Hello,

We supply rescue equipment to ambulance builders and ambulance services. We want an automatic chest compression machine for CPR: battery-driven, standing over the patient and pressing on the breastbone, so that the crew can ventilate, carry and drive. We expect to take 3,000 a year.

It has to press 53 mm deep, 102 times a minute, with equal times for pressing and release. A stiff chest pushes back with 530 N at that depth. It runs without pause, or in groups of 30 with a pause for two breaths. It must fit chests 165 to 300 mm high and up to 380 mm wide, and neither the patient's weight nor a soft mattress may change the depth. If the force climbs well past what a chest needs, it must cut out. A machine that has stopped must not hold the chest down. A gloved crew must be able to take it off the patient without tools, and the patient's arms need holding while he is carried.

One battery should last an hour. Our 24 V, 5 A vehicle adapters, with 5.5 x 2.5 mm plugs, must keep it running beyond that. It works in rain, so we ask for IP43.

On the patient it may stand 630 mm high, 600 mm across him and 280 mm along him, and weigh 9 kg with its battery. Our carrying bag measures 650 x 400 x 300 mm inside, and the whole machine must go into it.

We can pay 2,000 euros a machine. We know you as plastics moulders with a light metal shop. The tooling money covers fifteen injection moulds at most, and assembly will be by hand at benches.

Please tell us what you would build, and where it falls short.

Regards

The designer's answer:

**What the chest asks of the machine**

The travel is 300 - 165 = 135 mm of height setting plus 53 mm of compression, 188 mm in all. At 102 a minute a beat lasts 0.59 s, of which I give 0.2 s to each stroke, with a standstill of 0.09 s after it. A smooth move peaks at 1.875 times its mean speed: 1.875 x 53 / 0.2 = 497 mm/s. The working force is 530 N. I set the cut-out at 750 N and size the frame for that.

**1. The force closes round the chest**

A machine that leans on the patient or stretcher loses depth in the mattress. So a plate lies under the back, two legs rise from it, and they carry a head with the piston. The mattress then carries only weight.

A rigid arch would be simplest, but at 520 x 570 mm it cannot enter a bag 400 mm wide. The legs therefore hinge on the head and fold 35 degrees inward. Folded, the upper part is about 280 mm wide, and the plate beside it takes 84 mm.

Each leg follows an arc of 404 mm radius, which bows 38 mm outside the straight line from hinge to plate and makes room for the chest.

**2. Claws that the pull cannot open**

Each foot stands on a 10 mm stainless rod in the plate, and an 8 mm stainless claw swings under it. The claw's seat is an arc about its own pivot, so a pull has no lever to open it. A ramp lets it snap over the rod. A finger ring in the leg, 32 mm wide inside to take a gloved finger, opens it through a wire link, against a spring of about 13 N at rest and 18 N after 5 mm.

At 750 N each side carries 375 N, or 375 / cos 22.4° = 406 N along the leg. The rod bends across the notch in the plate: 406 N in the middle of 97 mm gives 406 x 97 / 4 / 98 = 100 MPa, less than half the yield of 303 steel. Back plate, claws, legs, hinges and body aren't shown at that load yet, nor the whole frame at a hard stop, which can exceed 750 N. Their stress, fatigue and creep have to be worked out.

**3. A piston in two stages**

One tube guided over 80 mm and moving 188 mm would put the top of the head at about 660 mm, over the limit of 630. So a 32 mm piston slides in a 40 mm sleeve, and the sleeve slides 98 mm in a fixed tube. Each stage runs in two PTFE-lined bushes spanning 80 mm, and both keep that span at full reach. The head ends at 570 mm.

**4. Ball screw, with the motor beside it**

A trapezoidal screw of 3 mm lead would need 9,940 rpm, and would lock with the chest pressed. A 12 x 10 ball screw runs at 2,980 rpm, and the chest can push it back.

A motor on top of the screw would add its 105 mm and reach 675 mm. It hangs beside the guide instead, and drives through a toothed belt, 24 to 36 teeth.

- Peak: 1.3 N m x 1.5 x 2π x 0.87 / 0.010 m = 1,060 N, against an estimated 620 N with acceleration.
- Continuous: 0.48 N m gives 390 N, against an estimated 350 N r.m.s.
- Speed: 2,980 x 1.5 = 4,470 rpm, of 6,000 available at 24 V.

The screw's push goes up into a double-row angular contact bearing, then through a cast bridge and four tie bars into the body. Pins in slots keep nut and sleeve from turning.

**5. A spring for the hard stop**

The nut pushes the piston through a spring preloaded to 9 mm x 68 N/mm = 612 N. It is stiff in normal work and yields 4 mm above that. Motor current over 24 A sets a latch that cuts the bridge. Resistors then load the motor, so the chest lifts the piston gently. There is no holding brake.

**6. Soft cup, sealed head**

A silicone cup with a 62 mm pad spreads 530 N to 0.18 MPa. A rubber bellows closes the guide, and its lip wipes the sleeve. The body's wall stands 6 mm up inside the hood, so spray under the rim runs off. A fan draws air through foam filters that pull out from below.

**7. Battery and adapter**

Seven high-current 21700 cells give 7 x 3.7 V x 5 Ah = 130 Wh for a load of 85 W. The battery slides onto two pegs and latches by a moulded leaf. The 24 V socket feeds a charger that carries the mean load; the cells supply the peaks. All wiring stays in the head, and the keypad lead has a loop so that the hood lifts clear before it is unplugged.

**Making it at 3,000 a year**

The price and the fifteen moulds push the same way: one powered axis, bought drive parts, and one leg design used on both sides.

- Back plate halves, leg shells and covers, body, hinge caps, grips, strap holders: glass-filled nylon, moulded. Walls are mostly 2.5 to 3.2 mm, with draft.
- Release ring: plain nylon, moulded.
- Hood and battery housing: flame-retardant PC-ABS, moulded.
- Guide tube, sleeve, piston: drawn aluminium tube, turned, slotted and hard anodised against wear.
- Base ring, nut holder, piston foot: turned aluminium.
- Bearing bridge: die-cast, with its bores finished in one set-up.
- Motor plate and claws: laser-cut, so they need no die.
- Hinge shafts, rods, guide pins: turned from bar.
- Cup, bellows, keymat: pressed rubber or silicone.
- Bought: motor, ball screw, bearing, belt, pulleys, bushes, fan, connectors, cells.

**Assembly and service**

1. Build sleeve and guide with their bushes. Join piston, spring, nut holder and screw, and slide sleeve and guide over them.
2. Add motor plate, belt with both pulleys, bridge, tie bars and the two boards.
3. Lay ring, spring, claw and link in each open leg shell, cap the claw's pin and screw on the cover.
4. Fit socket and fan in the body, lower the drive in, and bolt the base ring on from below.
5. Lower the hood and screw it from below. Add filters, bellows, foot, cup and battery.
6. Hinge the legs on, then add grips, caps and straps. Snap the welded back plate into the claws.

In service, battery and filters come out without tools. The guide pins are tapped for a puller, so the spring can be reached.

**Check against the brief**

- Depth 53 mm: to be tested. The frame gives by some millimetres, which the controller must add to the stroke.
- Equal times: met in the timing, 0.2 + 0.094 = 0.294 s each for pressing and release.
- Rate and force: to be tested. At 24 V the motor's ratings cover both, but a nearly empty battery gives only 21 V, or 5,250 rpm, and the frame's give asks for more speed. Strokes of 0.15 s would need 5,940 rpm. Both strokes therefore take 0.2 s, each at the expense of the standstill after it, and need 4,470 rpm. The 17% left up to 5,250 rpm must cover the give and the motor's slowing under load, to be tested at 21 V. Motor heating is open too.
- Continuous and 30:2 running: each has its key; to be tested.
- Chest height: met from 165 mm plus the frame's give, still to be measured, up to 300 mm; missed at 165 mm. There the 188 mm of travel are used up, so the frame's give cannot be added and the depth falls some millimetres short. Screw, piston and sleeve must grow by the measured give, and so must the head, which has 60 mm to spare. On the highest chest the cup's soft skirt, 17 mm below the pad, has to fold; if trials show that it hinders locking, it must be shortened.
- Chest width: met, about 420 mm between the leg straps at 140 mm above the plate, and over 380 mm up to about 230 mm.
- Independence from weight and mattress: not shown in full. The closed frame keeps the mattress out of the force's path, but the plate may bend differently on a hard floor, so the depth must be compared on both.
- Force cut-out: missed where the piston meets something hard at speed, else to be tested. With strokes of 0.15 s the rotor alone would carry about 3.0 J, and the spring takes (612 + 884) / 2 x 0.004 = 3.0 J. Strokes of 0.2 s leave the rotor 3.0 x 0.75² = 1.7 J, but the motor can add 1,060 x 0.004 = 4.2 J over those 4 mm. The cushion can therefore bottom on a hard stop. It needs a softer spring with more travel, worked out for the rotor plus the motor's push until the latch trips, and this may take some height.
- Stopped machine releases the chest: to be tested.
- Removal without tools: to be tested, with thick gloves too. A large bare finger would already fill a 22 mm ring. With 4 mm of glove all round it takes 22 + 8 = 30 mm, and the rings have 32 mm.
- Arms: met, a wrist strap on each shoulder.
- One hour: to be tested aged and cold. Cells of 3.3 Ah would hold 85 Wh for 85 W, with no reserve, and miss the hour once they age. Those of 5 Ah hold 130 Wh, or 104 Wh when worn to 80%, and 104 / 85 = 1.2 hours. They come at a higher price and under stricter shipping rules.
- Adapter: to be tested. The battery must stay in.
- IP43: to be tested.
- Size on the patient: met, 570 x 520 x 240 mm; the folded leg straps bring it to about 540 mm across.
- Mass: met, 7.8 kg.
- Bag: met, about 550 x 365 x 240 mm packed.
- Moulds: met for injection, twelve of fifteen. The bridge's casting die and the press moulds for cup, bellows and keymat need quotes, to see whether the money for the other three covers them.
- Hand assembly: met, with bench welding for back plate and battery.
- Price: not costed; part prices and bench hours must be added up before release. Moulded legs, a single motor and stock drive parts serve it; the 5 Ah cells cost more than 3.3 Ah ones.

One more weakness: the hinge stops lie 1 degree past the locked position so that the feet always reach the rods, and the frame can sway by some millimetres. That degree must shrink to what the moulding tolerances need, which is still to be calculated.

The model that follows still lacks the longer travel, the softer cushion spring and the closer hinge stops, and its release waits for all three, and for the open sums and tests above.

design.py (build123d, millimetres) builds the pieces and their assembly, and ends with product, the parts list, where each made piece names the folder of its shop programs. Its other words: bodies: what moves as one, the first standing still; joins: how the copies of a body hold; joints: a tree, each at 0 in the pose drawn; stops: copies that meet at the end of a range; loops: pins that close a linkage; couples: gears, screws, belts and cables; followers: pushed along until they touch; springs: their two ends; cables: drawn only; order: each copy with the way it comes from, and how far; show: about six seconds of the product at work; carries: the load of its use; yearly: how many are made in a year; spec: the ratings, loads, sizes and flows of such a product; drives: what moves each axis; tools: tool points with their payload; unit: two parts of one bought reducer or screw. Part 1 of 4:

FILE: design.py
"""Automatic chest compression machine: a head with a ball screw piston, on two folding legs that lock to a back plate.

x runs along the patient, y across the chest. The keypad faces -y, the battery +y.
"""

import functools
import math

from build123d import *


DRAFT = 1  # degrees, on moulded walls
RIB_DRAFT = 0.6
SHUT_OFF = 3  # degrees, where the halves of a mould close on each other
RIB = 2

# ---- Frame
HINGE_Y, HINGE_Z = 106, 384
ROD_Y, ROD_Z = 236, 69
SHAFT_D, ROD_D = 12, 10
FOLD, OVERSPREAD = 35, 1  # degrees that a leg folds inward, and that it opens past the rods' spacing, 5.5 mm at the foot
JAW_GAP, JAW_L, JAW_R = 18, 6, 15.5  # two jaws on each ear straddle a lozenge on the knuckle, and limit the fold
JAW_CORE_D, JAW_CORE_R = 3.2, 12.2  # holes that core them out

# ---- Back plate
PLATE_WALL, CRADLE_ROOT_R = 3.2, 1.5
PLATE_PINS, PLATE_PIN_D = [(40, 0), (-40, 0), (40, 180), (-40, -180)], 4  # register the halves for the infrared weld; these are drawn as welded, without the 0.5 that melts off each rim and rib
PLATE_SEAM = 9  # height of the weld seam in the middle
PLATE_R = (ROD_Y**2 + (ROD_Z - PLATE_SEAM) ** 2) / (2 * (ROD_Z - PLATE_SEAM))
PLATE_HALF, PLATE_END, PLATE_NOSE = 120, 251, 12
PLATE_FLAT = 66  # half length of the face that it stands on
PLATE_PLAN = [(0, PLATE_HALF), (120, PLATE_HALF), (160, 119), (195, 115), (220, 108), (239, 96), (PLATE_END, 80)]  # y, half width
PLATE_TOP = [(0, 11), (PLATE_END, 11)]  # y, height over the seam
PLATE_UNDER = [(PLATE_FLAT, 13.4), (105, 14.5), (170, 13), (PLATE_END, 11.5)]  # y, depth under the seam
PLATE_EDGE_R = 7.5
NOTCH_HALF, NOTCH_Y = 47, 206
HAND_SLOT, HAND_SLOT_AT = (96, 32), (72, 68)
PLATE_RIBS_X, PLATE_RIBS_Y = (14, 40), (0, 135, 180)
ROD_L, CRADLE_X = 150, 66

# ---- Leg: its own y runs from the hinge to the rod, its z outward
LEG_CHORD = math.hypot(ROD_Y - HINGE_Y, HINGE_Z - ROD_Z)
LEG_SPLAY = math.degrees(math.atan2(ROD_Y - HINGE_Y, HINGE_Z - ROD_Z))
LEG_R = 404  # the seam's arc, through hinge and rod
LEG_DROP = math.sqrt(LEG_R**2 - LEG_CHORD**2 / 4)
SHELL_WALL, COVER_WALL = 3, 2.5
LEG_ROWS = [  # y, half width, shell's height at the edge and at the crown, cover's depth at the edge and at the crown
    (0, 74, 12.5, 13.5, 7.5, 9),
    (25, 74, 13.5, 17.5, 7.5, 9),
    (65, 74, 13.5, 20, 7.5, 9.5),
    (110, 68, 13, 20, 7.5, 10),
    (160, 57, 13, 20, 7.5, 10.5),
    (205, 52, 13, 20, 8, 11),
    (250, 54, 12, 21, 8, 12),
    (290, 62, 10, 22, 8, 13),
    (329, 70, 8, 22, 8, 13),
    (372, 73, 8, 22, 8, 13),
]
LEG_EDGE_R = 4.5
EAR_R, EAR_IN, EAR_OUT, EAR_WALL = 16, 45.5, 75, 3.8
COVER_FROM, FOOT_Y = 18, 324  # the shoulders clear the plate's nose while the leg tilts about its rod
TONGUE_HALF, TONGUE_TAPER, TONGUE_TIP, TONGUE_BOW = 43, 343, (36, 362), 6  # it tapers into the plate's notch, and ends in a bow
INNER_TIP = (38, 351)  # of the cover's tongue
PANEL_HALF, PANEL_FROM, PANEL_BOW, PANEL_H = 50, 270, 9, 0.8  # raised on the cover, over the lock
MOUTH_FLARES = (30, 20)  # degrees of the lead-in under the saddle, outside and inside
HAND_HALF, HAND_END = 46.5, 51  # the opening under the handle
WINDOW_HALF, WINDOW_FROM, WINDOW_END = 44, 85, 142  # the opening round the ring
LEG_SCREWS = [(side * x, y) for x, y in ((60, 36), (52, 112), (36, 180), (38, 244), (31, 320)) for side in (1, -1)]
BOSS_D, BOSS_PILOT, BOSS_DROP, BOSS_FLOOR, SCREW_HOLE = 7.6, 2.7, 2, 2.4, 3.8  # for 3.5 mm screws in plastic
COVER_HOLE, HEAD_POCKET = 4.2, 7.4  # ISO 273 coarse
SOCKET_FIT, SOCKET_PLAY = 0.1, 0.8  # round the shell's bosses: where they place the cover, and where the halves may shrink differently
PLACING_SOCKETS = {LEG_SCREWS[4]: (SOCKET_FIT, SOCKET_FIT), LEG_SCREWS[8]: (SOCKET_FIT, SOCKET_PLAY)}  # play across and along the leg: a round one at the waist, a slot at the foot
FOOT_INSIDE_R, FOOT_ROOT_R = {1: 1.4, -1: 0.9}, {1: 1.2, -1: 0.8}  # in shell and cover: round shoulders and tongue, and at the roots of the foot's ribs
LEG_RIBS_Y, LEG_RIB_X = (68, 225, 262), 22

# ---- Claw lock
RING_Y, RING_D, RING_BORE, RING_H = 121, 40, 32, 26  # for a finger in a thick glove
RING_TRAVEL = 5
STEM_Z, STEM_W, STEM_T = 40, 10, 4
FRAME_Y, FRAME_END, FRAME_W, FRAME_SLOT = 156, 201, 17, 9.4  # the stem's frame round the spring
POST_Y, POST_T = 159, 3
STEM_GUIDES = {FRAME_Y - RING_TRAVEL - RIB / 2: STEM_W, 172: FRAME_W, 190: FRAME_W}  # y, and the width that runs there
LOCK_SPRING = dict(wire=0.9, outer=8.6, coils=12, free=48, fitted=36)
STEM_EYE_Y, LINK_D, LINK_HOOK = 207, 3, 10
CLAW_T, CLAW_PIN_D, CLAW_PIN_L = 8, 6, 40
PIN_CAP_X, PIN_CAP_W, PIN_CAP_T, PIN_CAP_SPAN = 17.2, 8, 2, 17  # a steel cap, screwed to the shell on both sides of the pin, closes each of its seats
CLAW_PIVOT, CLAW_EYE = (8, 26), (-5, 26)  # outward and upward from the rod
CLAW_PLAY, SADDLE_PLAY = 0.45, 0.15  # under the rod, where a cut edge meets it, and beside it

# ---- Body
BODY_WALL, ROOT_R = 3.2, 1.2
BODY_HALF, BODY_END = 83, 101
SADDLE_ROWS = [(0, 441, 446), (25, 438, 444), (50, 428, 437), (70, 416, 428), (88, 402, 417), (104, 391, 405)]  # y, height at the edge and at the crown
SADDLE_EDGE_R = 5
ARCH_Z, ARCH_FOOT = 428, (90, 385)  # lower edge of the side ribs
TUB_HALF, TUB_END, TUB_R = 57, 85, 25
FLOOR_Z, FLOOR_T = 378, 3.5
KNUCKLE_HALF, KNUCKLE_R, KNUCKLE_LUG_X = 45, 16, 14
BARREL_HALF = KNUCKLE_HALF - JAW_L
LIP_H, LIP_TOP = 6, 449  # the tub's wall stands up inside the hood, so that spray under its rim runs off down the saddle
VENT, VENT_R, VENT_Y, VENT_D, VENT_BARS = (58, 35), 6, 62.5, 34, (-8.5, 0, 8.5)  # a pocket under each end of the tub, and the barred opening in its roof
FILTER_T, FILTER_SQUEEZE, VENT_DEEP = 5, 1, 8  # open-cell foam, pushed into the pocket from outside and changed without tools
FAN, FAN_T, FAN_HOLES, FAN_Y = 40, 20, 32, 61.5  # blows 2 l/s upward, which carries 60 W off at a rise of 20 K
BAFFLE_Y, BAFFLE_TOP, BAFFLE_NOTCH = 32.5, 436, (-44.5, 410)  # sends the air up over the drive, and down along the motor; its notch passes the plugs of jack and fan
JACK_Y, JACK_Z, JACK_D, JACK_L = 52, 395, 12, 14
HOLDER_R, HOLDER_FROM, HOLDER_TO, HOLDER_WALL = 22, -4.5, 7, 3  # from the hinge: height and reach, inner edge, lower edge
HOLDER_SCREWS = [(side * 29, 111) for side in (1, -1)]
CLAMP_L, CLAMP_W, CLAMP_T = 68, 10, 2  # bar inside the wrist strap's loop
GRIP_T, GRIP_FROM, GRIP_SPAN = 3, 18, 128  # thickness, and degrees round the hinge
CAP_RING, CAP_RING_H, CAP_D, CAP_H, CAP_WALL = 44, 12, 35, 20, 2.5
SHAFT_HALF = EAR_OUT + 0.4
CAP_THREAD, CAP_THREAD_L, STUD_RELIEF = 6, 8, 2
INSERT_HOLES, INSERT_TIGHT = {4: 5.6, 6: 8}, 0.04  # by thread; the heat-set inserts are drawn to the root of their knurl

# ---- Hood and battery
HOOD_WALL = 2.5
HOOD_LOW, HOOD_TOP = 400, 570
HOOD_PLAN = ((63, 98), (59, 88))  # half width and half length, low and at the top
HOOD_BOW, HOOD_CORNER, HOOD_EDGE_R = 2, 26, 5
BAND_HALF, SEAM_LEAN, SEAM_KNEE, SEAM_END = 30, 0.7, 512, (103, 433)  # the seam round keypad pod and battery
GROOVE_W, GROOVE_DEEP = 1.6, 0.6  # the line over the middle of the hood
POD_INSET, POD_TOP, POD_SLOPE = 2, 566, 16
KEYPAD_W, KEYPAD_L, KEYPAD_Y, KEYPAD_R, KEYPAD_DEEP = 94, 44, -56, 17, 3.2
KEYS = [(-29, 13, 9), (31, 13, 8), (-26, -9, 11), (-2, -9, 11), (26, 1, 10), (26, -13, 10)]  # x, y, d: on/off, mute, adjust, pause, continuous, 30:2
LAMPS, LAMP_ROOM = [(x, 14) for x in (-8, -2, 4, 17)], 3.2  # charge, alarm; each has its resistor beside it
KEYPAD_PLUG, KEY_BOARD_T = (39, 8), 0.8
PILLARS = [(side * 38, y) for y in (-66, 66) for side in (1, -1)]
PILLAR_TOPS = {-66: 539.5, 66: 431.5}
PILLAR_AF, PILLAR_STUD, PILLAR_TAP = 8, 7, 11
BATTERY_WALL, BATTERY_PLAY = 2, 0.4
BATTERY_STEP, WELD_PLAY = 1, 0.15  # the back lies on a step in the case's rim; it is drawn as welded, without the ridge that melts there
PEG_X, PEG_Z, PEG_D, PEG_L, PEG_NOSE, PEG_PLAY, PEG_FLARE = 45, 506, 9, 25, 6, 0.25, 15  # two pegs on the hood lead the battery in before its plug meets anything, and carry it
TOE_X, TOE_Y, TOE_W = 28, 84, 6  # two pads under its far end rest on the hood
RECESS_W, RECESS_Y, RECESS_TOP = 40, 63.5, 455.5  # finger recess in its far face, with the latch in it
LATCH_W, LATCH_T, LATCH_Z, LATCH_END = 32, 1.9, 449, 93  # a fingertip lifts it with 25 N, and pulls the battery out by its lip
CATCH_X, CATCH_W, CATCH_Y, CATCH_FOOT, CATCH_TOP = 14.8, 4, 85, 434, 448  # two catches on the hood, which reach up to the latch's leaf
BARB, BARB_W, BARB_LEAN = 2.3, 2.4, 0.3  # two short barbs behind them, whose faces lean back along their swing
LATCH_LIP_W = LATCH_W - 2 * BARB_W - 2
GASKET, GASKET_T, GASKET_SQUEEZE, SHROUD_Y, SHROUD_WALL = (19, 29), 3, 1, 31.8, 1.5  # foam round the plug, pressed on a shroud round the hood's only window
PLUG_X, PLUG_Z, PLUG_W, PLUG_H, PLUG_FLOAT = -43, 541, 10, 20, 0.5
GATE_Z, GATE_WELL, GATE_SUNK = 561, 6, 0.6  # the battery's back is gated toward the hood, where a well leaves the vestige 1 mm of room
GASKET_WINDOW = (PLUG_W - 0.6, PLUG_H - 0.6)
PLUG_PINS, PLUG_PIN_D = [(x, y) for y in (6, -6.5) for x in (-1.5, 1.5)], 1.5
PLUG_TIP, SOCKET_Y = 18, (8, 25.5)
CELL_D, CELL_L, CELL_PITCH = 21.7, 70.4, 21.9  # a 21700 cell at its thickest
CELL_Y, CELL_Z, CELL_COUNT, CELL_RIB_X = 73.2, 535, 7, 22
CELL_BUTTON, CELL_STEP = 10, 0.5  # its plus pole; a ring of fish paper covers the can's rim round it
CELL_RING = (CELL_D - 1, CELL_BUTTON + 0.6, CELL_STEP - 0.1)  # outside, inside, thickness
PACK_BOARD, PACK_BOARD_AT, PACK_HOLES = (98, 36), (37.3, 539), [(-29, 13), (44, 13), (0, -13)]  # size; y and z of its underside's middle

# ---- Drive: 188 mm of travel, for chests 165 to 300 high and a stroke of 53
TRAVEL, STROKE = 188, 53
FACE_UP, PISTON_OUT = 320, 118  # height of the cup's pressing face when drawn right in, and how far out it stands
SLEEVE_OUT = 98  # the sleeve's head lies on its stop ring
OVERRUN = 0.5  # from each end of the travel to its rubber buffer
TOP_ROOM = 2.5  # drawn right in, holder and nut stay this far from the pulley, and the foot from the screw's tip: overrun, 1 of rubber, 1 for tolerances
PULLEY_Z = 534.5
NUT_UP, NUT_PROUD = PULLEY_Z - TOP_ROOM, 7  # top of the nut holder when drawn right in; the ball nut stands out of it, into a recess of the pulley
SCREW_D, LEAD, SCREW_SHOULDER, SCREW_TOP, JOURNAL = 12, 10, PULLEY_Z + NUT_PROUD, 566.2, 8
NUT_D, NUT_L, NOSE_D, NOSE_L = 24, 22, 20, 8  # the nut's nose is M20 x 1
NUT_SEAT = NUT_L - NUT_PROUD
PISTON_D, PISTON_BORE, SPRING_BORE, FOOT_THREAD, FOOT_THREAD_L = 32, 20, 27, 22, 12  # M22 x 1.5
HOLDER_HEAD, HOLDER_L, HOLDER_BORE = 12.5, 46, 14
CUSHION = 4  # travel of the overload spring
OVERLOAD_SPRING = dict(wire=4.5, outer=26, coils=6, free=57, fitted=48)  # 68 N/mm: yields from 610 N, and would bottom at 890
PIN_D, PIN_HEAD, PIN_SHANK_D, PIN_SHANK, PIN_THREAD = 6, 3.6, 5, 3.5, 2.5  # guide pins: pressed in up to their heads, and tapped for a puller
PIN_DOWN, LOW_PIN_DOWN, SLEEVE_PIN_DOWN = 6, 40.5, 4.5  # under the top of the holder, and of the sleeve
PIN_SEAT, LOW_PIN_SEAT, SLEEVE_PIN_SEAT = 15.8, 11.8, 21.5  # from the axis to the floors of their counterbores
PIN_WAYS, SLEEVE_PIN_WAY, GUIDE_KEY_WAY = (0, 180), 270, 0  # degrees round the axis
SLOT_W, PIN_TIGHT, SLIDE_PLAY = PIN_D + 0.3, 0.03, 0.04
SPANNER_D, SPANNER_HOLES = 4, [(18, 0), (-18, 0)]
SLEEVE_D, SLEEVE_BORE, SLEEVE_L, SLEEVE_HEAD_D, SLEEVE_HEAD = 40, 33, 197, 45.4, 11
SLEEVE_PLAY = 0.08  # with room for its coat, and for its wall to swell over the pressed bushes
BUFFER_T, BUFFER_D, BUFFER_BORE = 3, 39.5, PISTON_D - 0.5  # rubber ring on the foot, which picks the sleeve up
STOP_RING_BORE, STOP_RING_CORD = 41, 2.5  # O-ring in the guide tube, on which the sleeve comes down
BUSH_WALL, BUSH_L, BUSH_SPAN = 2, 20, 80  # wrapped bushes to ISO 3547
WIPER_D, WIPER_L, WIPER_NOSE = 38, 4, 1  # the wiper snaps into a groove in the sleeve, and its nose fills the mouth
GUIDE_D, GUIDE_END_D, GUIDE_BORE, GUIDE_NECK, GUIDE_LOW, GUIDE_TOP, GUIDE_FLAT = 51, 49, 45.8, 41, 338, 533, 24.6
MAGNET_D, MAGNET_T, MAGNET_DOWN, MAGNET_R = 8, 3, 31.5, 9.7
SENSOR, SENSOR_Z, FLAT_L = (3, 5, 16), NUT_UP - MAGNET_DOWN - 2, 20  # it is on from the upper stop to 9 mm out, so off always means below home
BASE_D, BASE_T, BASE_NECK, BASE_GROOVE, GUIDE_KEY_Z = 80, 8, 75, 2.5, 373.7
BARS, BAR = [(x, y) for x in (28, -28) for y in (18, -18)], 10
BAR_TAP, TAP_DRILL_EXTRA = 11, 3
DECK_Z, DECK_T, DECK_HALF, DECK_BACK = 520, 6, 53, 27.3  # the motor plate
BELT_PITCH, BELT_TEETH, BELT_W, BELT_BACK, BELT_LAND, BELT_TOOTH = 3, 67, 9, 0.8, 0.38, 1.15  # HTD 201-3M-9
SCREW_TEETH, MOTOR_TEETH, MOTOR_Y = 36, 24, -55.2
PULLEY_FACE, PULLEY_FLANGE, PULLEY_HUB = 10.3, 1.2, 7.5
MOTOR_D, MOTOR_L, MOTOR_SHAFT_L, MOTOR_PILOT, MOTOR_PCD, BELT_SLACK = 54, 105, 27, 22, 40, 1.5
ROTOR_D, ROTOR_L, ROTOR_DOWN, ROTOR_SHOULDER_D = 24, 58, 14, 10
BEARING_D, BEARING_W, BEARING_Z = 22, 11, 550.2
BRIDGE_TOP, BRIDGE_WALL, BRIDGE_BOSS, BRIDGE_BOSS_Z, BRIDGE_LIP, BRIDGE_POST = 561.5, 4, 30, 548, 2.5, 9.5
KEY_W, KEY_L, KEY_Z, KEY_SUNK = 2, 8, 4.4, 1.2  # DIN 6885
MOTOR_KEY_L, MOTOR_KEY_Z = 16, 15.5
SET_SCREWS = {0: JOURNAL / 2 + KEY_W - KEY_SUNK, 90: JOURNAL / 2}  # degrees, and the radius of the tip: the first bears on the key
CLIP_D, CLIP_GROOVE = 23, 1.1  # DIN 472, 22 x 1
BOARD, BOARD_AT, BOARD_T, SPACER = (78, 116), (-15, 452), 1.6, 6  # size along y and z, and their middle
BOARD_HOLE_Z, BOARD_FORKS_Y = 497, (-44, 18)  # two screws above the tub's rim; the lower edge stands in two forks on its floor
BOARD_X = BARS[0][0] + BAR / 2 + SPACER
DRIVE_PLUGS = {"battery": (17, 50), "gauge": (32, 54.5), "link": (-35.5, -3), "supply": (-31, -25), "fan": (-34.5, -36), "motor": (24, -46.5)}  # on each board
MOTOR_PLUG_PEGS, PLUG_PEG_D = [(10.9, -2.3), (-10.9, -2.3)], 3  # of a six-way Mega-Fit header
CONTROL_PLUGS = {"link": (35.5, -3), "keypad": (-26, 54.5), "motor": (-27, -49), "home": (15, 18)}
PACK_PLUGS = {"plus": (-44, -10), "minus": (44, -13.5), "odd taps": (20, 13), "even taps": (-22, 13)}
SOCKET_SCREWS = [(PLUG_X + x, 2) for x in (3.5, -3.5)]
STRAP_W, STRAP_T, TAB_L = 8, 0.3, 13

# ---- Cup and bellows
PAD_T, PAD_D, FLANGE_D, FLANGE_T, COLLAR_D, LIP_T, FOOT_FLOOR = 3, 62, 56, 7, 40, 3, 1.5
CUP_D, CUP_WAIST, CUP_RIM, CUP_WALL = 124, 106, -17, 2.5
BELLOWS_LINE = [(45, 373), (41, 368), (44, 363.5), (38, 359.5), (42.5, 355.5), (36.5, 351.5), (41, 347.5), (35, 343.5), (39, 339.5)]  # radius, height
BELLOWS_WALL, BELLOWS_LIP = 1.8, (334, 337)
STRETCH = 0.97  # a rubber lip is made this much of what it grips

# ---- Webbing: the middle line of each strap, as (point, radius of the bend there). It is limp, and keeps the shape that it lies in
WEB_T = 2
WRIST_W, BAND_W, FOLD_W, TAIL_W = 38, 40, 48, 25
WRIST_PATH = [((52, 0), 0), ((-38, 0), 6), ((-38, 22), 14), ((62, 92), 5), ((76, 34), 30), ((62, 2.1), 9), ((36, 2.1), 0)]
BAND_Y = 245  # along the leg
BAND_PATH = [((16, -13.5), 0), ((-28, -13.5), 100), ((-57.5, -9), 5), ((-57.5, 14), 6), ((0, 25), 150), ((57.5, 14), 6), ((57.5, -9), 5), ((28, -15.6), 60), ((-42, -15.6), 0)]
FOLD_PATH = [((-22, 1), 0), ((38, 1), 5), ((38, 12), 5), ((-28, 14), 80), ((-76, 2), 0)]
NEAR_TAIL_Y, FAR_TAIL_X = 224, 32
NEAR_TAIL_PATH = [((-59.5, 152), 0), ((-59.5, 200), 60), ((-68, 262), 80), ((-62, 306), 20), ((-86, 324), 20), ((-116, 294), 3), ((-88, 296), 0)]
FAR_TAIL_PATH = [((-18, -17.6), 0), ((16, -17.6), 8), ((-26, -92), 16), ((-104, -96), 0)]

LOW = (Align.CENTER, Align.CENTER, Align.MIN)
HIGH = (Align.CENTER, Align.CENTER, Align.MAX)


def tan(degrees):
    return math.tan(math.radians(degrees))


def polar(r, degrees):
    return r * math.cos(math.radians(degrees)), r * math.sin(math.radians(degrees))


def between(rows, at):
    """The values of rows (place, value, ...) at a place, on curves that never overshoot them."""
    k = min(max(sum(row[0] <= at for row in rows) - 1, 0), len(rows) - 2)
    step = rows[k + 1][0] - rows[k][0]
    t, values = (at - rows[k][0]) / step, []
    for i in range(1, len(rows[0])):
        rates = [(b[i] - a[i]) / (b[0] - a[0]) for a, b in zip(rows, rows[1:])]
        slopes = [rates[0], *(2 * p * q / (p + q) if p * q > 0 else 0 for p, q in zip(rates, rates[1:])), rates[-1]]
        ease = t * t * (3 - 2 * t)
        values.append((1 - ease) * rows[k][i] + ease * rows[k + 1][i] + step * t * (1 - t) * ((1 - t) * slopes[k] - t * slopes[k + 1]))
    return values


def section(y, half, base, edge, crown, radius):
    """A half shell's outline across y: drafted sides from base to edge, rounded into a bow up to the crown."""
    inner = half - abs(edge - base) * tan(DRAFT)
    x = inner - radius
    fall = (crown - edge) * (x / inner) ** 2
    bow_end, corner = Vector(x, crown - fall), Vector(inner, crown - fall - 2 * fall * radius / x)
    foot = Vector(half, base)
    side_end = corner + (foot - corner).normalized() * radius
    shoulder = [side_end, side_end + (corner - side_end) * 0.55, bow_end + (corner - bow_end) * 0.55, bow_end]
    right, left = ([Vector(flank * p.X, y, p.Y) for p in [foot] + shoulder] for flank in (1, -1))
    curves = [(left[0], right[0]), right[:2], right[1:], (right[-1], Vector(0, y, crown + fall), left[-1]), left[:0:-1], left[1::-1]]
    return Wire([Edge.make_bezier(*points) for points in curves])


def rectangle(width, length, at=(0, 0), radius=0):
    with BuildSketch() as outline:
        with Locations(at):
            RectangleRounded(width, length, radius) if radius else Rectangle(width, length)
    return outline.sketch


def disc(d, at=(0, 0)):
    with BuildSketch() as outline:
        with Locations(at):
            Circle(d / 2)
    return outline.sketch


def drafted(outline, z0, z1, true_at, lean=DRAFT, grow=0):
    """A prism from z0 to z1 that has the outline, grown, at the height true_at, and narrows upward by lean degrees."""
    face = Face(outline.wire().offset_2d(grow, kind=Kind.INTERSECTION)) if grow else outline.face()
    prism = Solid.extrude(Pos(0, 0, z0) * face, (0, 0, z1 - z0))
    return prism.draft([side for side in prism.faces() if abs(side.normal_at().Z) < 0.5], Plane.XY.offset(true_at), lean)


def rounded(shape, radius, where):
    """The shape with a fillet on each sharp edge whose middle lies where asked."""
    flanks = {}
    for face in shape.faces():
        for edge in face.edges():
            if where(edge @ 0.5):
                flanks.setdefault(edge, []).append(face.normal_at(edge @ 0.5))
    return shape.solid().fillet(radius, [edge for edge, ways in flanks.items() if ways[0].get_angle(ways[-1]) > 30])


def parted(room, walls, radius, where):
    """The cells into which walls part a hollow, with a fillet along the walls' roots."""
    flanks = [face for wall in walls for face in wall.faces()]
    return [rounded(cell, radius, lambda p: where(p) and any(face.distance_to(p) < 0.01 for face in flanks)) for cell in (room - walls).solids()]


def hollowed(shape, cells):
    return shape.cut(Compound(cells))


def across(outline, half, centre=0):
    """An outline in y and z, drawn out along x to both sides of the centre."""
    return Solid.extrude(Plane.YZ.offset(centre - half) * outline.face(), (2 * half, 0, 0))


def pin_x(d, x0, x1, y, z):
    return Solid.make_cylinder(d / 2, abs(x1 - x0), Plane((min(x0, x1), y, z), z_dir=(1, 0, 0)))


def turned(profile):
    """A piece from its half section, (radius, z) all round."""
    with BuildPart() as piece:
        with BuildSketch(Plane.XZ):
            Polygon(*profile, align=None)
        revolve(axis=Axis.Z)
    return piece.part


def open_seat(d, at, way):
    """A round seat in y and z, open upward (way 1) or downward (-1) with drafted flanks."""
    (y, z), r = at, d / 2
    with BuildSketch() as outline:
        with BuildLine():
            ThreePointArc((y - r, z), (y, z - way * r), (y + r, z))
            Polyline((y + r, z), (y + r + 0.5, z + way * 25), (y - r - 0.5, z + way * 25), (y - r, z))
        make_face()
    return outline.sketch


# ---------------------------------------------------------------- back plate


def plate_seam(y):
    return PLATE_SEAM + PLATE_R - math.sqrt(PLATE_R**2 - y**2)


def over_plate_seam(lift=0):
    return pin_x(2 * PLATE_R, -200, 200, 0, PLATE_SEAM + PLATE_R + lift)


@functools.cache
def plate_body(side, inset=0):
    """The top (side 1) or bottom (-1) half as one solid, with its hand slots and the notches for the feet."""
    shoulder, rows = PLATE_END - PLATE_NOSE, []
    places = [(y, 1) for y in (0, 22, 44, PLATE_FLAT, 88, 110, 132, 154, 175, 194, 210, 222, 232, shoulder)]
    places += [(shoulder + (PLATE_NOSE - inset) * math.sin(math.radians(a)), math.cos(math.radians(a))) for a in (22, 42, 60, 75)]
    for y, full in places:
        half, before = (between(PLATE_PLAN, at)[0] for at in (y, max(y - 1, 0)))
        high = between(PLATE_TOP, y)[0] if side > 0 else plate_seam(y) if y <= PLATE_FLAT else between(PLATE_UNDER, y)[0]
        high = (high - inset * math.hypot(1, y / PLATE_R)) * full
        face = plate_seam(y) + side * high
        rows.append((y, half - inset * math.hypot(1, before - half), plate_seam(y) - side * (2 + inset), face, face, (PLATE_EDGE_R - inset) * full))
    with BuildPart() as half_plate:
        add(Solid.make_loft([section(*row) for row in [(-y, *rest) for y, *rest in rows[:0:-1]] + rows]))
        notch = drafted(rectangle(2 * NOTCH_HALF, 80, (0, NOTCH_Y + 40), 8), 30, 100, ROD_Z, -side * DRAFT, inset)
        plans = [rectangle(*HAND_SLOT[::-1], (flank * HAND_SLOT_AT[0], HAND_SLOT_AT[1]), HAND_SLOT[1] / 2 - 1) for flank in (1, -1)]
        add(both_sides(notch, *(drafted(plan, -10, 50, plate_seam(HAND_SLOT_AT[1]), -side * DRAFT, inset) for plan in plans)), mode=Mode.SUBTRACT)
    return half_plate.part


def plate_room(side):
    """The hollow from the middle rib to one end, rounded where the skin meets the walls of slots and notch, and the rod's cradles and end stops."""
    def at_skin(start):
        return lambda p: side * (p.Z - plate_seam(p.Y)) > 0 and start + RIB < p.Y < ROD_Y

    last = PLATE_RIBS_Y[-1]
    room = rounded(plate_body(side, PLATE_WALL).split(Plane.ZX.offset(RIB / 4)), PLATE_WALL / 2, at_skin(0))
    plans = [rectangle(RIB, 110, (flank * x, last + 50)) for flank in (1, -1) for x in (CRADLE_X, ROD_L / 2 + 0.5 + RIB / 2)]
    cradles = [drafted(plan, ROD_Z - 50, ROD_Z + 40, ROD_Z, -side * RIB_DRAFT) for plan in plans]
    return [room.split(Plane.ZX.offset(last - RIB / 4), Keep.BOTTOM), *parted(room.split(Plane.ZX.offset(last + RIB / 4)), cradles, CRADLE_ROOT_R, at_skin(last))]


def plate_half(side):
    ribs = [(RIB, 2 * NOTCH_Y + 10, flank * x, 0, 25) for x in PLATE_RIBS_X for flank in (1, -1)]
    ribs += [(2 * PLATE_HALF, RIB, 0, y, plate_seam(y)) for y in {end * y for y in PLATE_RIBS_Y for end in (1, -1)}]
    pins, wide = [(x, y, plate_seam(y)) for x, y in PLATE_PINS], 0 if side > 0 else 1  # the top's cradles place the rods; the bottom's are wider, and only carry them
    with BuildPart() as ribbing:
        add([drafted(rectangle(w, l, (x, y)), z - 40, z + 40, z, -side * RIB_DRAFT) for w, l, x, y, z in ribs])
        add([drafted(disc(PLATE_PIN_D + (4.6 if side > 0 else 0.6), (x, y)), z - 20, z + 20, z, -side * RIB_DRAFT) for x, y, z in pins])
    with BuildPart() as half_plate:
        add(hollowed(plate_body(side), both_sides(*plate_room(side))))
        add(Compound((ribbing.part & plate_body(side, PLATE_WALL / 2)).solids()))
        add(over_plate_seam(), mode=Mode.INTERSECT if side > 0 else Mode.SUBTRACT)
        add([across(open_seat(ROD_D + 0.1 + wide, (end * ROD_Y, ROD_Z + wide / 2), -side), CRADLE_X + 4) for end in (1, -1)], mode=Mode.SUBTRACT)
        if side > 0:  # the outer sockets are slots, for the halves' shrinkage
            add([drafted(rectangle(PLATE_PIN_D + 0.2, PLATE_PIN_D + 0.2 + abs(y) / 180, (x, y), PLATE_PIN_D / 2), z - 3, z + 6.5, z) for x, y, z in pins], mode=Mode.SUBTRACT)
        else:
            add([Pos(*pin) * turned([(0, -2), (PLATE_PIN_D / 2 + 0.04, -2), (PLATE_PIN_D / 2 - 0.06, 3.5), (PLATE_PIN_D / 2 - 0.8, 4.5), (0, 4.5)]) for pin in pins])
    return half_plate.part


def make_plate_top():
    return plate_half(1)


def make_plate_bottom():
    return plate_half(-1)


def make_plate_rod():
    with BuildPart() as rod:
        Cylinder(ROD_D / 2, ROD_L, align=LOW)
        chamfer(rod.edges().filter_by(GeomType.CIRCLE), 0.5)
    return rod.part


# ---------------------------------------------------------------- legs and claw locks

FOOT = Pos(0, LEG_CHORD, 0) * Rot(90 - LEG_SPLAY, 0, 0)  # in the leg: at the rod, y outward and z upward as the machine stands
CLAW_AT, CLAW_EYE_AT = ((FOOT * Pos(0, *point)).position for point in (CLAW_PIVOT, CLAW_EYE))


def leg_seam(y):
    return math.sqrt(LEG_R**2 - (y - LEG_CHORD / 2) ** 2) - LEG_DROP


def under_leg_seam(lift=0):
    return pin_x(2 * LEG_R, -200, 200, LEG_CHORD / 2, lift - LEG_DROP)


def ring_window():
    """A shield: straight above, its flanks curving in to a round end under the ring."""
    r = RING_D / 2 + 1
    x, drop = polar(r, 48)
    low = WINDOW_END - r + drop
    with BuildSketch() as window:
        with BuildLine():
            end = ThreePointArc((-x, low), (0, WINDOW_END), (x, low))
            TangentArc((x, low), (WINDOW_HALF, WINDOW_FROM), tangent=end % 1)
            Line((WINDOW_HALF, WINDOW_FROM), (-WINDOW_HALF, WINDOW_FROM))
            TangentArc((-x, low), (-WINDOW_HALF, WINDOW_FROM), tangent=-(end % 0))
        make_face()
        fillet(window.vertices().group_by(Axis.Y)[0], 3)
    return window.sketch


def beside_tongue(tip, bow):
    """What is cut from the foot's end to leave the shoulders and the tongue."""
    (x, y), far = tip, LEG_ROWS[-1][0] + 20
    with BuildSketch() as outline:
        with BuildLine():
            Polyline((0, far), (100, far), (100, FOOT_Y), (TONGUE_HALF, FOOT_Y), (TONGUE_HALF, TONGUE_TAPER), tip)
            mirror(about=Plane.YZ)
            ThreePointArc((-x, y), (0, y + bow), tip)
        make_face()
        fillet([v for v in outline.vertices() if abs(v.X) == TONGUE_HALF and v.Y < TONGUE_TAPER], 3)
        fillet([v for v in outline.vertices() if math.dist((abs(v.X), v.Y), tip) < 0.01], 4.5)
    return outline.sketch


def panel_outline():
    with BuildSketch() as panel:
        with BuildLine():
            ThreePointArc((-PANEL_HALF, PANEL_FROM), (0, PANEL_FROM + PANEL_BOW), (PANEL_HALF, PANEL_FROM))
            Polyline((PANEL_HALF, PANEL_FROM), (PANEL_HALF, LEG_CHORD + 20), (-PANEL_HALF, LEG_CHORD + 20), (-PANEL_HALF, PANEL_FROM))
        make_face()
    return panel.sketch


def leg_loft(side, inset):
    sections, length = [], LEG_ROWS[-1][0]
    for y in (length * k / 18 for k in range(19)):
        half, *heights = between(LEG_ROWS, y)
        steep = LEG_R / (leg_seam(y) + LEG_DROP)
        edge, crown = (leg_seam(y) + side * (h - inset) * steep for h in (heights[:2] if side > 0 else heights[2:]))
        sections.append(section(y, half - inset, leg_seam(y) - side * (2 + inset), edge, crown, LEG_EDGE_R - inset))
    return Solid.make_loft(sections)


@functools.cache
def leg_body(side, inset=0):
    """The shell (side 1) or cover (-1) as one solid, with its openings."""
    openings = [(rectangle(2 * HAND_HALF, 2 * HAND_END, radius=4), HAND_END - 12), (ring_window(), RING_Y - 10)]
    if side > 0:
        openings += [(beside_tongue(TONGUE_TIP, TONGUE_BOW), FOOT_Y)]
    else:
        openings += [(rectangle(200, 60, (0, COVER_FROM - 30)), COVER_FROM), (beside_tongue(INNER_TIP, 1), FOOT_Y)]
    with BuildPart() as half_leg:
        add(leg_loft(side, inset))
        if side < 0 and not inset:
            add(leg_loft(side, -PANEL_H) & drafted(panel_outline(), -40, 40, 0, -DRAFT))
        add([drafted(outline, -40, 70, leg_seam(y), -side * DRAFT, inset) for outline, y in openings], mode=Mode.SUBTRACT)
    return half_leg.part


def at_leg_skin(side, y0, y1):
    return lambda p: y0 < p.Y < y1 and side * (p.Z - leg_seam(p.Y)) > (7 if side > 0 else 4)


def leg_room(side, wall):
    """The hollow of shell or cover, rounded where the walls of its openings and of the foot meet the skin."""
    room = rounded(leg_body(side, wall), wall / 2, at_leg_skin(side, 1, FRAME_Y))
    return rounded(room, FOOT_INSIDE_R[side], at_leg_skin(side, FRAME_Y, LEG_ROWS[-1][0]))


def leg_ear(flank, inset=0):
    """The barrel round the hinge shaft."""
    lean, r = (EAR_R + 10) * tan(DRAFT), EAR_R - inset
    x0, x1 = flank * (EAR_IN + inset), flank * (EAR_OUT - inset)
    with BuildPart() as ear:
        with BuildSketch(Plane.YZ):
            Circle(r)
            Polygon((0, 0), (r, 0), (r + 0.3, leg_seam(r) + 1), (0, leg_seam(r) + 1), align=None)
        extrude(amount=EAR_OUT + 1, both=True)
        with BuildSketch(Plane.XZ):
            Polygon((x0, 0), (x0 + flank * lean, -EAR_R - 10), (x1 - flank * lean, -EAR_R - 10), (x1, 0), (x1 - flank * lean, EAR_R + 10), (x0 + flank * lean, EAR_R + 10), align=None)
        extrude(amount=EAR_R + 2, both=True, mode=Mode.INTERSECT)
    return ear.part


def jaw_outline(gap=JAW_GAP):
    """What lies beyond the slot between an ear's jaws, seen along the hinge."""
    x, far = gap / 2, EAR_R + 4
    with BuildSketch() as outline:
        with PolarLocations(0, 2):
            Polygon((x, 0), (x + far * tan(DRAFT), -far), (far, -far), (far, far), (x + far * tan(DRAFT), far), align=None)
    return outline.sketch


def ear_jaws(flank):
    x0, x1, lean = flank * (EAR_IN - JAW_L), flank * (EAR_IN + 1), flank * EAR_R * tan(DRAFT)
    with BuildPart() as jaws:
        with BuildSketch(Plane.YZ):
            Circle(JAW_R)
            add(jaw_outline(), mode=Mode.INTERSECT)
        extrude(amount=EAR_OUT, both=True)
        with BuildSketch(Plane.XZ):
            Polygon((x0, 0), (x0 + lean, -EAR_R), (x1, -EAR_R), (x1, EAR_R), (x0 + lean, EAR_R), align=None)
        extrude(amount=EAR_R, both=True, mode=Mode.INTERSECT)
    return jaws.part


def ear_holes(x0, x1):
    return [pin_x(d, x0, x1, y, 0) for d, y in ((SHAFT_D + 0.2, 0), (JAW_CORE_D, JAW_CORE_R), (JAW_CORE_D, -JAW_CORE_R))]


def ear_pocket(flank, grow=0):
    """The barrel is cored out from the inner side, which leaves two lugs."""
    r = EAR_R - SHELL_WALL + grow
    with BuildSketch() as outline:
        with BuildLine():
            ThreePointArc((-r, 0), polar(r, 145), polar(r, 110))
            Polyline(polar(r, 110), (6, r + 1.9), (EAR_R + 4, r + 5), (EAR_R + 4, -EAR_R - 2), (-EAR_R - 2, -EAR_R - 2), (-EAR_R - 2, 0), (-r, 0))
        make_face()
        fillet([v for v in outline.vertices() if v.Y > 1 and v.X < EAR_R], r - 1)
    plan = rectangle(EAR_OUT - EAR_IN - 2 * EAR_WALL, 60, (flank * (EAR_IN + EAR_OUT) / 2, 0))
    return across(outline.sketch, EAR_OUT) & drafted(plan, -20, 20, 0, DRAFT, grow)


def rod_mouth(side, grow=0):
    """The foot's saddle on the rod, its outer half in the shell and its inner half in the cover, with a funnel under it."""
    r, deep, parting = ROD_D / 2 + SADDLE_PLAY + grow, 40, 90 + LEG_SPLAY + 2 * DRAFT
    outer, inner = (r + (deep - 2) * tan(flare) for flare in MOUTH_FLARES)
    flat = 90 + 5 * side  # in the cover, a drafted flat runs out through the seam
    with BuildSketch() as outline:
        with BuildLine():
            ThreePointArc((r, 0), polar(r, 50), polar(r, flat - 1))
            Polyline(polar(r, flat - 1), polar(r / math.cos(math.radians(parting - flat)), flat), polar(r, parting))
            ThreePointArc(polar(r, parting), polar(r, 150), (-r, 0))
            Polyline((-r, 0), (-r, -2), (-inner, -deep), (outer, -deep), (r, -2), (r, 0))
        make_face()
    return FOOT * Pos(0, 0, -SADDLE_PLAY) * across(outline.sketch, TONGUE_HALF + 3)


def mouth_steel(side):
    """What forms the mouth in the mould of shell or cover: it stands on the core, and its ends lean."""
    return rod_mouth(side, 0.5) & drafted(rectangle(2 * TONGUE_HALF + 2, 200, (0, LEG_CHORD)), -60, 60, 10 * side, side * SHUT_OFF)


def stem_way(width, y0, y1, lean=DRAFT):
    """Room for the ring's stem, open toward the cover."""
    return drafted(rectangle(width + 0.5, y1 - y0, (0, (y0 + y1) / 2)), STEM_Z - 10, STEM_Z + STEM_T / 2 + 0.2, STEM_Z, lean)


PIN_CAP_Z = CLAW_AT.Z - CLAW_PIN_D / 2
CAP_SCREWS = [(flank * PIN_CAP_X, CLAW_AT.Y + way * PIN_CAP_SPAN / 2) for flank in (1, -1) for way in (1, -1)]


def boss_pilot(x, y, end):
    """It cores its boss out up to the shell's wall."""
    half, edge, crown, *_ = between(LEG_ROWS, y)
    roof = leg_seam(y) + crown - (crown - edge) * (x / half) ** 2 - SHELL_WALL
    return drafted(disc(BOSS_PILOT, (x, y)), end, round(roof - 0.5), end + 6, RIB_DRAFT)


def make_leg_shell():
    room, last, level = leg_room(1, SHELL_WALL), CLAW_AT.Y - 22, leg_seam(CLAW_AT.Y)
    plans = [rectangle(SHELL_WALL, 72, (flank * (x + SHELL_WALL / 2), CLAW_AT.Y + 14)) for flank in (1, -1) for x in (CLAW_T / 2 + 0.3, CLAW_PIN_L / 2 + 0.4)]
    cheeks = [drafted(plan, level - 35, level + 40, level + 10, -RIB_DRAFT) for plan in plans]  # beside the claw, and at the ends of its pin
    cells = [room.split(Plane.ZX.offset(last - RIB / 4), Keep.BOTTOM), *parted(room.split(Plane.ZX.offset(last + RIB / 4)), cheeks, FOOT_ROOT_R[1], at_leg_skin(1, last + RIB, TONGUE_TAPER))]
    ribs = [(160, RIB, 0, y, y) for y in LEG_RIBS_Y + (last,)] + [(2 * LEG_RIB_X, RIB, 0, y, y) for y in STEM_GUIDES]
    ribs += [(RIB, POST_Y + 1 - min(STEM_GUIDES), 0, (POST_Y + 1 + min(STEM_GUIDES)) / 2, POST_Y)]  # braces the spring's post
    for flank in (1, -1):
        ribs += [(RIB, 160, flank * LEG_RIB_X, WINDOW_END + 75, 255), (SHELL_WALL, PIN_CAP_SPAN, flank * (PIN_CAP_X - 2), CLAW_AT.Y, CLAW_AT.Y)]
    with BuildPart() as ribbing:
        add([drafted(rectangle(w, l, (x, y)), leg_seam(at) - 35, leg_seam(at) + 40, leg_seam(at) + 10, -RIB_DRAFT) for w, l, x, y, at in ribs])
        add([drafted(disc(BOSS_D, (x, y)), leg_seam(y) - 9, leg_seam(y) + 30, leg_seam(y) - BOSS_DROP, -RIB_DRAFT) for x, y in LEG_SCREWS])
        add([drafted(disc(BOSS_D, point), PIN_CAP_Z - 1, PIN_CAP_Z + 25, PIN_CAP_Z, -RIB_DRAFT) for point in CAP_SCREWS])
    with BuildPart() as shell:
        add(hollowed(leg_body(1), (Part(cells) - ribbing.part).solids()))
        add(under_leg_seam(), mode=Mode.SUBTRACT)
        add([leg_ear(flank) for flank in (1, -1)])
        add([rounded(ear_pocket(flank), SHELL_WALL / 2, lambda p: p.Z > 1 and p.Y < EAR_R) for flank in (1, -1)], mode=Mode.SUBTRACT)
        add([ear_jaws(flank) for flank in (1, -1)])
        bosses = [(x, y, leg_seam(y) - BOSS_DROP) for x, y in LEG_SCREWS]  # they reach past the seam, and two of them locate the cover
        add([drafted(disc(BOSS_D, (x, y)), end, end + 5, end, -RIB_DRAFT) for x, y, end in bosses])
        add([boss_pilot(*boss) for boss in bosses], mode=Mode.SUBTRACT)
        add([stem_way(STEM_W, RING_Y + 8, POST_Y + POST_T), stem_way(FRAME_W, FRAME_Y + 5, LEG_RIBS_Y[1] + RIB)], mode=Mode.SUBTRACT)
        add(Solid.make_cylinder(LOCK_SPRING["outer"] / 2 + 0.3, 30, Plane((0, POST_Y + 8, STEM_Z), z_dir=(0, 1, 0))) & Solid.make_box(20, 40, 10, Plane((-10, POST_Y, STEM_Z))), mode=Mode.SUBTRACT)
        post = rectangle(FRAME_SLOT - 1, POST_T, (0, POST_Y + POST_T / 2))  # seat of the spring, and stop of the ring
        add(drafted(post, STEM_Z - 4.5, leg_seam(POST_Y) + 18.5, STEM_Z + STEM_T / 2, -RIB_DRAFT))
        with BuildSketch(Plane.YZ):  # lets the post enter between the spring and its frame
            Polygon((POST_Y + 0.1, STEM_Z - 4), (POST_Y + 0.2, STEM_Z - 8), (POST_Y + 1, STEM_Z - 8), (POST_Y + POST_T - 0.1, STEM_Z - 4.5), (POST_Y + POST_T - 0.1, STEM_Z - 4), align=None)
        extrude(amount=FRAME_SLOT / 2 - 1.5, both=True)
        add([drafted(rectangle(PIN_CAP_W + 0.6, PIN_CAP_SPAN + PIN_CAP_W + 0.6, (flank * PIN_CAP_X, CLAW_AT.Y)), -10, PIN_CAP_Z, PIN_CAP_Z) for flank in (1, -1)], mode=Mode.SUBTRACT)
        add([boss_pilot(x, y, PIN_CAP_Z) for x, y in CAP_SCREWS], mode=Mode.SUBTRACT)
        add(across(open_seat(CLAW_PIN_D + 0.1, (CLAW_AT.Y, CLAW_AT.Z - 0.04), -1), CLAW_PIN_L / 2 - 0.5), mode=Mode.SUBTRACT)
        add(rod_mouth(1), mode=Mode.SUBTRACT)
        add(ear_holes(-80, 80), mode=Mode.SUBTRACT)
    return shell.part


def head_pocket(x, y, grow=0):
    seat = leg_seam(y) - BOSS_DROP - BOSS_FLOOR
    return drafted(disc(HEAD_POCKET, (x, y)), seat - 15, seat + grow, seat, DRAFT, grow)


def boss_socket(x, y):
    floor = leg_seam(y) - BOSS_DROP
    width, length = (BOSS_D + play for play in PLACING_SOCKETS.get((x, y), (SOCKET_PLAY, SOCKET_PLAY)))
    with BuildSketch() as outline:
        with Locations((x, y)):
            SlotOverall(length, width, rotation=90) if length > width else Circle(width / 2)
    return drafted(outline.sketch, floor, floor + 6, floor, -DRAFT)


def claw_slot(grow=0):
    return drafted(rectangle(CLAW_T + 1.6, 50, (0, CLAW_EYE_AT.Y + 20), 2), -30, 25, 0, DRAFT, grow)


def make_leg_cover():
    end, starts = LEG_CHORD + 20, {CLAW_T / 2 + LINK_D + 2.4: CLAW_EYE_AT.Y - 6, LEG_SCREWS[-2][0] - BOSS_D + 1.2: PANEL_FROM + 20}
    plans = [rectangle(COVER_WALL, end - y, (flank * x, (end + y) / 2), 1) for flank in (1, -1) for x, y in starts.items()]
    ribs = [drafted(plan, -30, 25, 0, RIB_DRAFT) for plan in plans]  # they carry the inner half of the saddle; the inner ones also keep the link in the claw's eye
    with BuildPart() as inside:
        for x, y in LEG_SCREWS:
            add(drafted(disc(BOSS_D + 4, (x, y)), leg_seam(y) - 18, leg_seam(y) + 3, leg_seam(y)) & under_leg_seam(-0.3))
        for y, width in STEM_GUIDES.items():  # the stem and its spring lie on these
            add(drafted(rectangle(width - 0.2, RIB, (0, y)), STEM_Z - 20, STEM_Z - STEM_T / 2 - 0.2, STEM_Z - 8, RIB_DRAFT))
        add(drafted(rectangle(RIB, 12, (CLAW_T / 2 + LINK_D + 2.2, STEM_EYE_Y + 1)), STEM_Z - 20, STEM_Z + 2, STEM_Z - 8, RIB_DRAFT))
        add(drafted(rectangle(FRAME_SLOT - 2, 32, (0, FRAME_END - 15)), STEM_Z - LOCK_SPRING["outer"] / 2 - 0.3, STEM_Z, STEM_Z, -DRAFT), mode=Mode.SUBTRACT)
    with BuildPart() as cover:
        add(hollowed(leg_body(-1), parted(leg_room(-1, COVER_WALL), ribs, FOOT_ROOT_R[-1], at_leg_skin(-1, PANEL_FROM, TONGUE_TAPER))))
        add(under_leg_seam(), mode=Mode.INTERSECT)
        add(inside.part - (under_leg_seam(-3) - leg_body(-1, COVER_WALL / 2)))
        add([boss_socket(*screw) for screw in LEG_SCREWS], mode=Mode.SUBTRACT)  # the screws draw the shell's bosses onto the floors of their sockets
        add([head_pocket(*screw) for screw in LEG_SCREWS], mode=Mode.SUBTRACT)
        with Locations([(x, y, leg_seam(y) - BOSS_DROP - 2) for x, y in LEG_SCREWS]):
            Cylinder(COVER_HOLE / 2, 6, mode=Mode.SUBTRACT)
        add(claw_slot(), mode=Mode.SUBTRACT)
        add(rod_mouth(-1), mode=Mode.SUBTRACT)
    return cover.part


def make_pin_cap():
    with BuildPart() as cap:
        with BuildSketch():
            RectangleRounded(PIN_CAP_W, PIN_CAP_SPAN + PIN_CAP_W, 2)
        extrude(amount=PIN_CAP_T)
        with GridLocations(0, PIN_CAP_SPAN, 1, 2):
            Hole(SCREW_HOLE / 2)
    return cap.part


def make_release_ring():
    wall = (RING_D - RING_BORE) / 2
    lean = RING_H / 2 * tan(DRAFT)
    with BuildPart() as ring:
        with BuildSketch(Plane.XZ) as rim:
            r0, r1 = RING_BORE / 2, RING_D / 2
            Polygon((r0, 0), (r0 + lean, -RING_H / 2), (r1 - lean, -RING_H / 2), (r1, 0), (r1 - lean, RING_H / 2), (r0 + lean, RING_H / 2), align=None)
            fillet([v for v in rim.vertices() if abs(v.Y) > 1], 1.5)
        revolve(axis=Axis.Z)
        with BuildSketch() as stem:
            with Locations((0, RING_D / 2 - wall / 2)):
                Rectangle(STEM_W, FRAME_Y - RING_Y, align=(Align.CENTER, Align.MIN))
            with Locations((0, FRAME_Y - RING_Y)):
                Rectangle(FRAME_W, FRAME_END - FRAME_Y, align=(Align.CENTER, Align.MIN))
            with Locations((0, POST_Y - RING_Y)):
                Rectangle(FRAME_SLOT, POST_T + LOCK_SPRING["fitted"], align=(Align.CENTER, Align.MIN), mode=Mode.SUBTRACT)
            with Locations((0, FRAME_END - RING_Y)):
                Rectangle(CLAW_T, STEM_EYE_Y - FRAME_END, align=(Align.CENTER, Align.MIN))
        extrude(amount=STEM_T / 2, both=True)
        add(pin_x(8, -CLAW_T / 2, CLAW_T / 2, STEM_EYE_Y - RING_Y, 0))
        add(pin_x(LINK_D + 0.2, -CLAW_T, CLAW_T, STEM_EYE_Y - RING_Y, 0), mode=Mode.SUBTRACT)
    return ring.part

def claw_outline():
    """Seen along the rod, which lies at the origin. The seat is an arc about the pivot, so the pull cannot open it; the ramp below snaps over the rod."""
    r = ROD_D / 2 + CLAW_PLAY
    way = math.degrees(math.atan2(-CLAW_PIVOT[1], -CLAW_PIVOT[0]))
    seat = [Vector(CLAW_PIVOT) + Vector(polar(math.hypot(*CLAW_PIVOT) + r, way + turn)) for turn in (0, 4, 8)]
    tip = (seat[2].X, seat[2].Y - 1.5)
    with BuildSketch() as outline:
        with BuildLine():
            ThreePointArc(*seat)
            Polyline(seat[2], tip, (tip[0] - 10, tip[1] - 10), (-13.5, -9), (-13.5, 2), (CLAW_EYE[0] - 4.5, CLAW_EYE[1]))
            RadiusArc((CLAW_EYE[0] - 4.5, CLAW_EYE[1]), (CLAW_EYE[0], CLAW_EYE[1] + 4.5), 4.5)
            Line((CLAW_EYE[0], CLAW_EYE[1] + 4.5), (CLAW_PIVOT[0], CLAW_PIVOT[1] + 7))
            ThreePointArc((CLAW_PIVOT[0], CLAW_PIVOT[1] + 7), (CLAW_PIVOT[0] + 7, CLAW_PIVOT[1]), Vector(CLAW_PIVOT) + Vector(polar(7, -45)))
            Polyline(Vector(CLAW_PIVOT) + Vector(polar(7, -45)), (-r, 5), (-r, 0))
            RadiusArc((-r, 0), seat[0], -r)
        make_face()
    return outline.sketch


def make_claw():
    with BuildPart() as claw:
        extrude(claw_outline(), amount=CLAW_T, dir=(0, 0, 1))
        with Locations(CLAW_PIVOT):
            Hole(CLAW_PIN_D / 2 + 0.025)
        with Locations(CLAW_EYE):
            Hole(LINK_D / 2 + 0.05)
    return claw.part


LINK_L = math.hypot(CLAW_EYE_AT.Y - STEM_EYE_Y, CLAW_EYE_AT.Z - STEM_Z)
LINK_X, LINK_BEND = CLAW_T / 2 + LINK_D / 2 + 0.9, LINK_D


def make_link():
    with BuildPart() as link:
        with BuildLine() as path:
            FilletPolyline((LINK_X - LINK_HOOK, 0), (LINK_X, 0), (LINK_X, LINK_L), (LINK_X - LINK_HOOK, LINK_L), radius=LINK_BEND)
        with BuildSketch(Plane.YZ.offset(LINK_X - LINK_HOOK)):
            Circle(LINK_D / 2)
        sweep(path=path.line)
    return link.part


def tube(outer, inner, length):
    with BuildPart() as plain:
        Cylinder(outer / 2, length, align=LOW)
        if inner:
            Hole(inner / 2)
    return plain.part


def make_lock_spring():
    return tube(LOCK_SPRING["outer"], LOCK_SPRING["outer"] - 2 * LOCK_SPRING["wire"], LOCK_SPRING["fitted"])


# ---------------------------------------------------------------- body and hinges

SIDES = [Rot(0, 0, 180), Rot(0, 0, 0)]  # near, far: both are drawn as the far one
HINGE = Pos(0, HINGE_Y, HINGE_Z)


def both_sides(*shapes):
    return [side * shape for side in SIDES for shape in shapes]


@functools.cache
def saddle(inset=0):
    """The arch between the hinges, as one solid."""
    rows, sections = [(-y, *z) for y, *z in SADDLE_ROWS[:0:-1]] + SADDLE_ROWS, []
    for y in range(-104, 105, 13):
        edge, crown = (z - inset * math.hypot(1, z - z_next) for z, z_next in zip(between(rows, y - 0.5), between(rows, y + 0.5)))
        sections.append(section(y * (1 + inset / 500), BODY_HALF - inset, FLOOR_Z - 8 - inset, edge, crown, SADDLE_EDGE_R - inset))
    return Solid.make_loft(sections)


def tub(inset=0):
    with BuildPart() as belly:
        add(drafted(rectangle(2 * TUB_HALF, 2 * TUB_END, radius=TUB_R), FLOOR_Z + inset * FLOOR_T / BODY_WALL, 460 + inset, FLOOR_Z, -DRAFT, -inset))
        fillet(belly.edges().group_by(Axis.Z)[0], 5 - inset)
    return belly.part


def under_arch(lift=0):
    y, z = ARCH_FOOT
    with BuildSketch() as outline:
        with BuildLine():
            ThreePointArc((-y, z + lift), (0, ARCH_Z + lift), (y, z + lift))
            Polyline((y, z + lift), (160, z + lift), (160, 330), (-160, 330), (-160, z + lift), (-y, z + lift))
        make_face()
    return across(outline.sketch, 130)


def body_plan(inset=0):
    return drafted(rectangle(200, 2 * BODY_END), 360, 460, HINGE_Z + 20, DRAFT, -inset)


def lozenge(flank):
    """The ear's jaws lie on two of its flanks when the leg is spread, and on the other two when it is folded."""
    with BuildSketch() as outline:
        Circle(JAW_R - 0.3)
        for fold, gap in ((-OVERSPREAD, JAW_GAP), (FOLD / 2, JAW_GAP - 0.8), (FOLD, JAW_GAP)):
            add(jaw_outline(gap), rotation=LEG_SPLAY - 90 - fold, mode=Mode.SUBTRACT)
        with PolarLocations(JAW_CORE_R - 1.4, 2, LEG_SPLAY - FOLD / 2):
            Circle(JAW_CORE_D / 2 + 0.6, mode=Mode.SUBTRACT)
    return HINGE * across(outline.sketch, JAW_L / 2 + 0.5, flank * (KNUCKLE_HALF - JAW_L / 2 - 0.5))


def hinge_room(flank):
    """Room for a leg's ear and a cap, with the shaft's bore."""
    with BuildPart() as room:
        with BuildSketch():
            Polygon(*[(flank * x, r) for x, r in ((BARREL_HALF, 0), (BARREL_HALF, EAR_R + 1.1), (EAR_OUT, EAR_R + 1.8), (EAR_OUT, CAP_RING / 2 + 0.6), (130, CAP_RING / 2 + 1.6), (130, 0))], align=None)
        revolve(axis=Axis.X)
    return (HINGE * room.part - lozenge(flank)) + HINGE * pin_x(SHAFT_D + 0.2, 0, flank * (KNUCKLE_HALF + 1), 0, 0)


def block_pocket(flank, grow=0):
    """Cores the block over a lozenge; the hood's rim hides it."""
    floor = HINGE_Z + EAR_R + 0.5
    return drafted(rectangle(4.4, 2.8, (flank * (BARREL_HALF + 1.3), HINGE_Y - JAW_R + 3.2)), floor - grow, 420, floor, -DRAFT, grow)


def knuckle_lugs():
    with BuildPart() as lugs:
        with BuildSketch(Plane.YZ):
            Polygon((TUB_END - 7, FLOOR_Z + 7), (HINGE_Y - 7, HINGE_Z - 13), (BODY_END - 1.5, HINGE_Z), (BODY_END - 1.5, 430), (TUB_END - 7, 430), align=None)
        extrude(amount=KNUCKLE_HALF + 2, both=True)
        add(saddle(BODY_WALL / 2), mode=Mode.INTERSECT)
        add(HINGE * pin_x(2 * KNUCKLE_R - 0.08, -KNUCKLE_HALF - 2, KNUCKLE_HALF + 2, 0, 0))
        plates = [rectangle(BODY_WALL, 60, (flank * x, HINGE_Y)) for x in (KNUCKLE_LUG_X, BARREL_HALF - BODY_WALL / 2 + 0.2) for flank in (1, -1)]
        add(Compound([drafted(plate, 360, 430, HINGE_Z - KNUCKLE_R, -RIB_DRAFT) for plate in plates]), mode=Mode.INTERSECT)
    return lugs.part


def barrel(inset=0):
    return HINGE * pin_x(2 * (KNUCKLE_R - inset), -BARREL_HALF + 1, BARREL_HALF - 1, 0, 0)


JACK = Pos(TUB_HALF + (JACK_Z - FLOOR_Z) * tan(DRAFT), JACK_Y, JACK_Z) * Rot(0, 90 + DRAFT, 0)
FAN_SCREWS = [(way * FAN_HOLES / 2, FAN_Y + way * FAN_HOLES / 2) for way in (1, -1)]
FLOOR_TOP = FLOOR_Z + FLOOR_T
FAN_Z = FLOOR_TOP + VENT_DEEP


def vent_outline(grow=0, y=0):
    return rectangle(VENT[0] + 2 * grow, VENT[1] + 2 * grow, (0, y), VENT_R + grow)


def vent_pocket(grow=0):
    return drafted(vent_outline(grow, VENT_Y), FLOOR_Z - 1, FLOOR_Z + VENT_DEEP + grow, FLOOR_Z)


def vent_housing():
    """Stands on the tub's floor, over a filter's pocket."""
    with BuildPart() as housing:
        add(drafted(vent_outline(2 * BODY_WALL, VENT_Y), FLOOR_TOP - 1, FLOOR_TOP, FLOOR_TOP))
        add(drafted(vent_outline(BODY_WALL, VENT_Y), FLOOR_TOP - 0.5, FAN_Z, FLOOR_TOP))
        fillet(housing.edges(Select.NEW), ROOT_R)
        add(tub(BODY_WALL / 2), mode=Mode.INTERSECT)
    return housing.part


def fan_pilots(grow=0):
    return [drafted(disc(2.2 + grow, point), FLOOR_Z + FILTER_T, FAN_Z + 1, FLOOR_TOP + 4, -RIB_DRAFT) for point in FAN_SCREWS]


def arch_and_tub():
    """The hollow arch, and the tub that hangs in it, still solid."""
    with BuildPart() as arch:
        add(saddle() & body_plan())
        add(both_sides(barrel()))
        add(saddle(BODY_WALL) & body_plan(BODY_WALL), mode=Mode.SUBTRACT)
        add(both_sides(barrel(BODY_WALL)), mode=Mode.SUBTRACT)
        add(under_arch(), mode=Mode.SUBTRACT)
        add(tub() & Pos(0, 0, LIP_H) * saddle())
        under, over = Wire.combine(arch.edges(Select.NEW)).sort_by(Axis.Z)
    return rounded(rounded(arch.part, BODY_WALL / 2, lambda p: under.distance_to(p) < 0.01), ROOT_R, lambda p: over.distance_to(p) < 0.01)
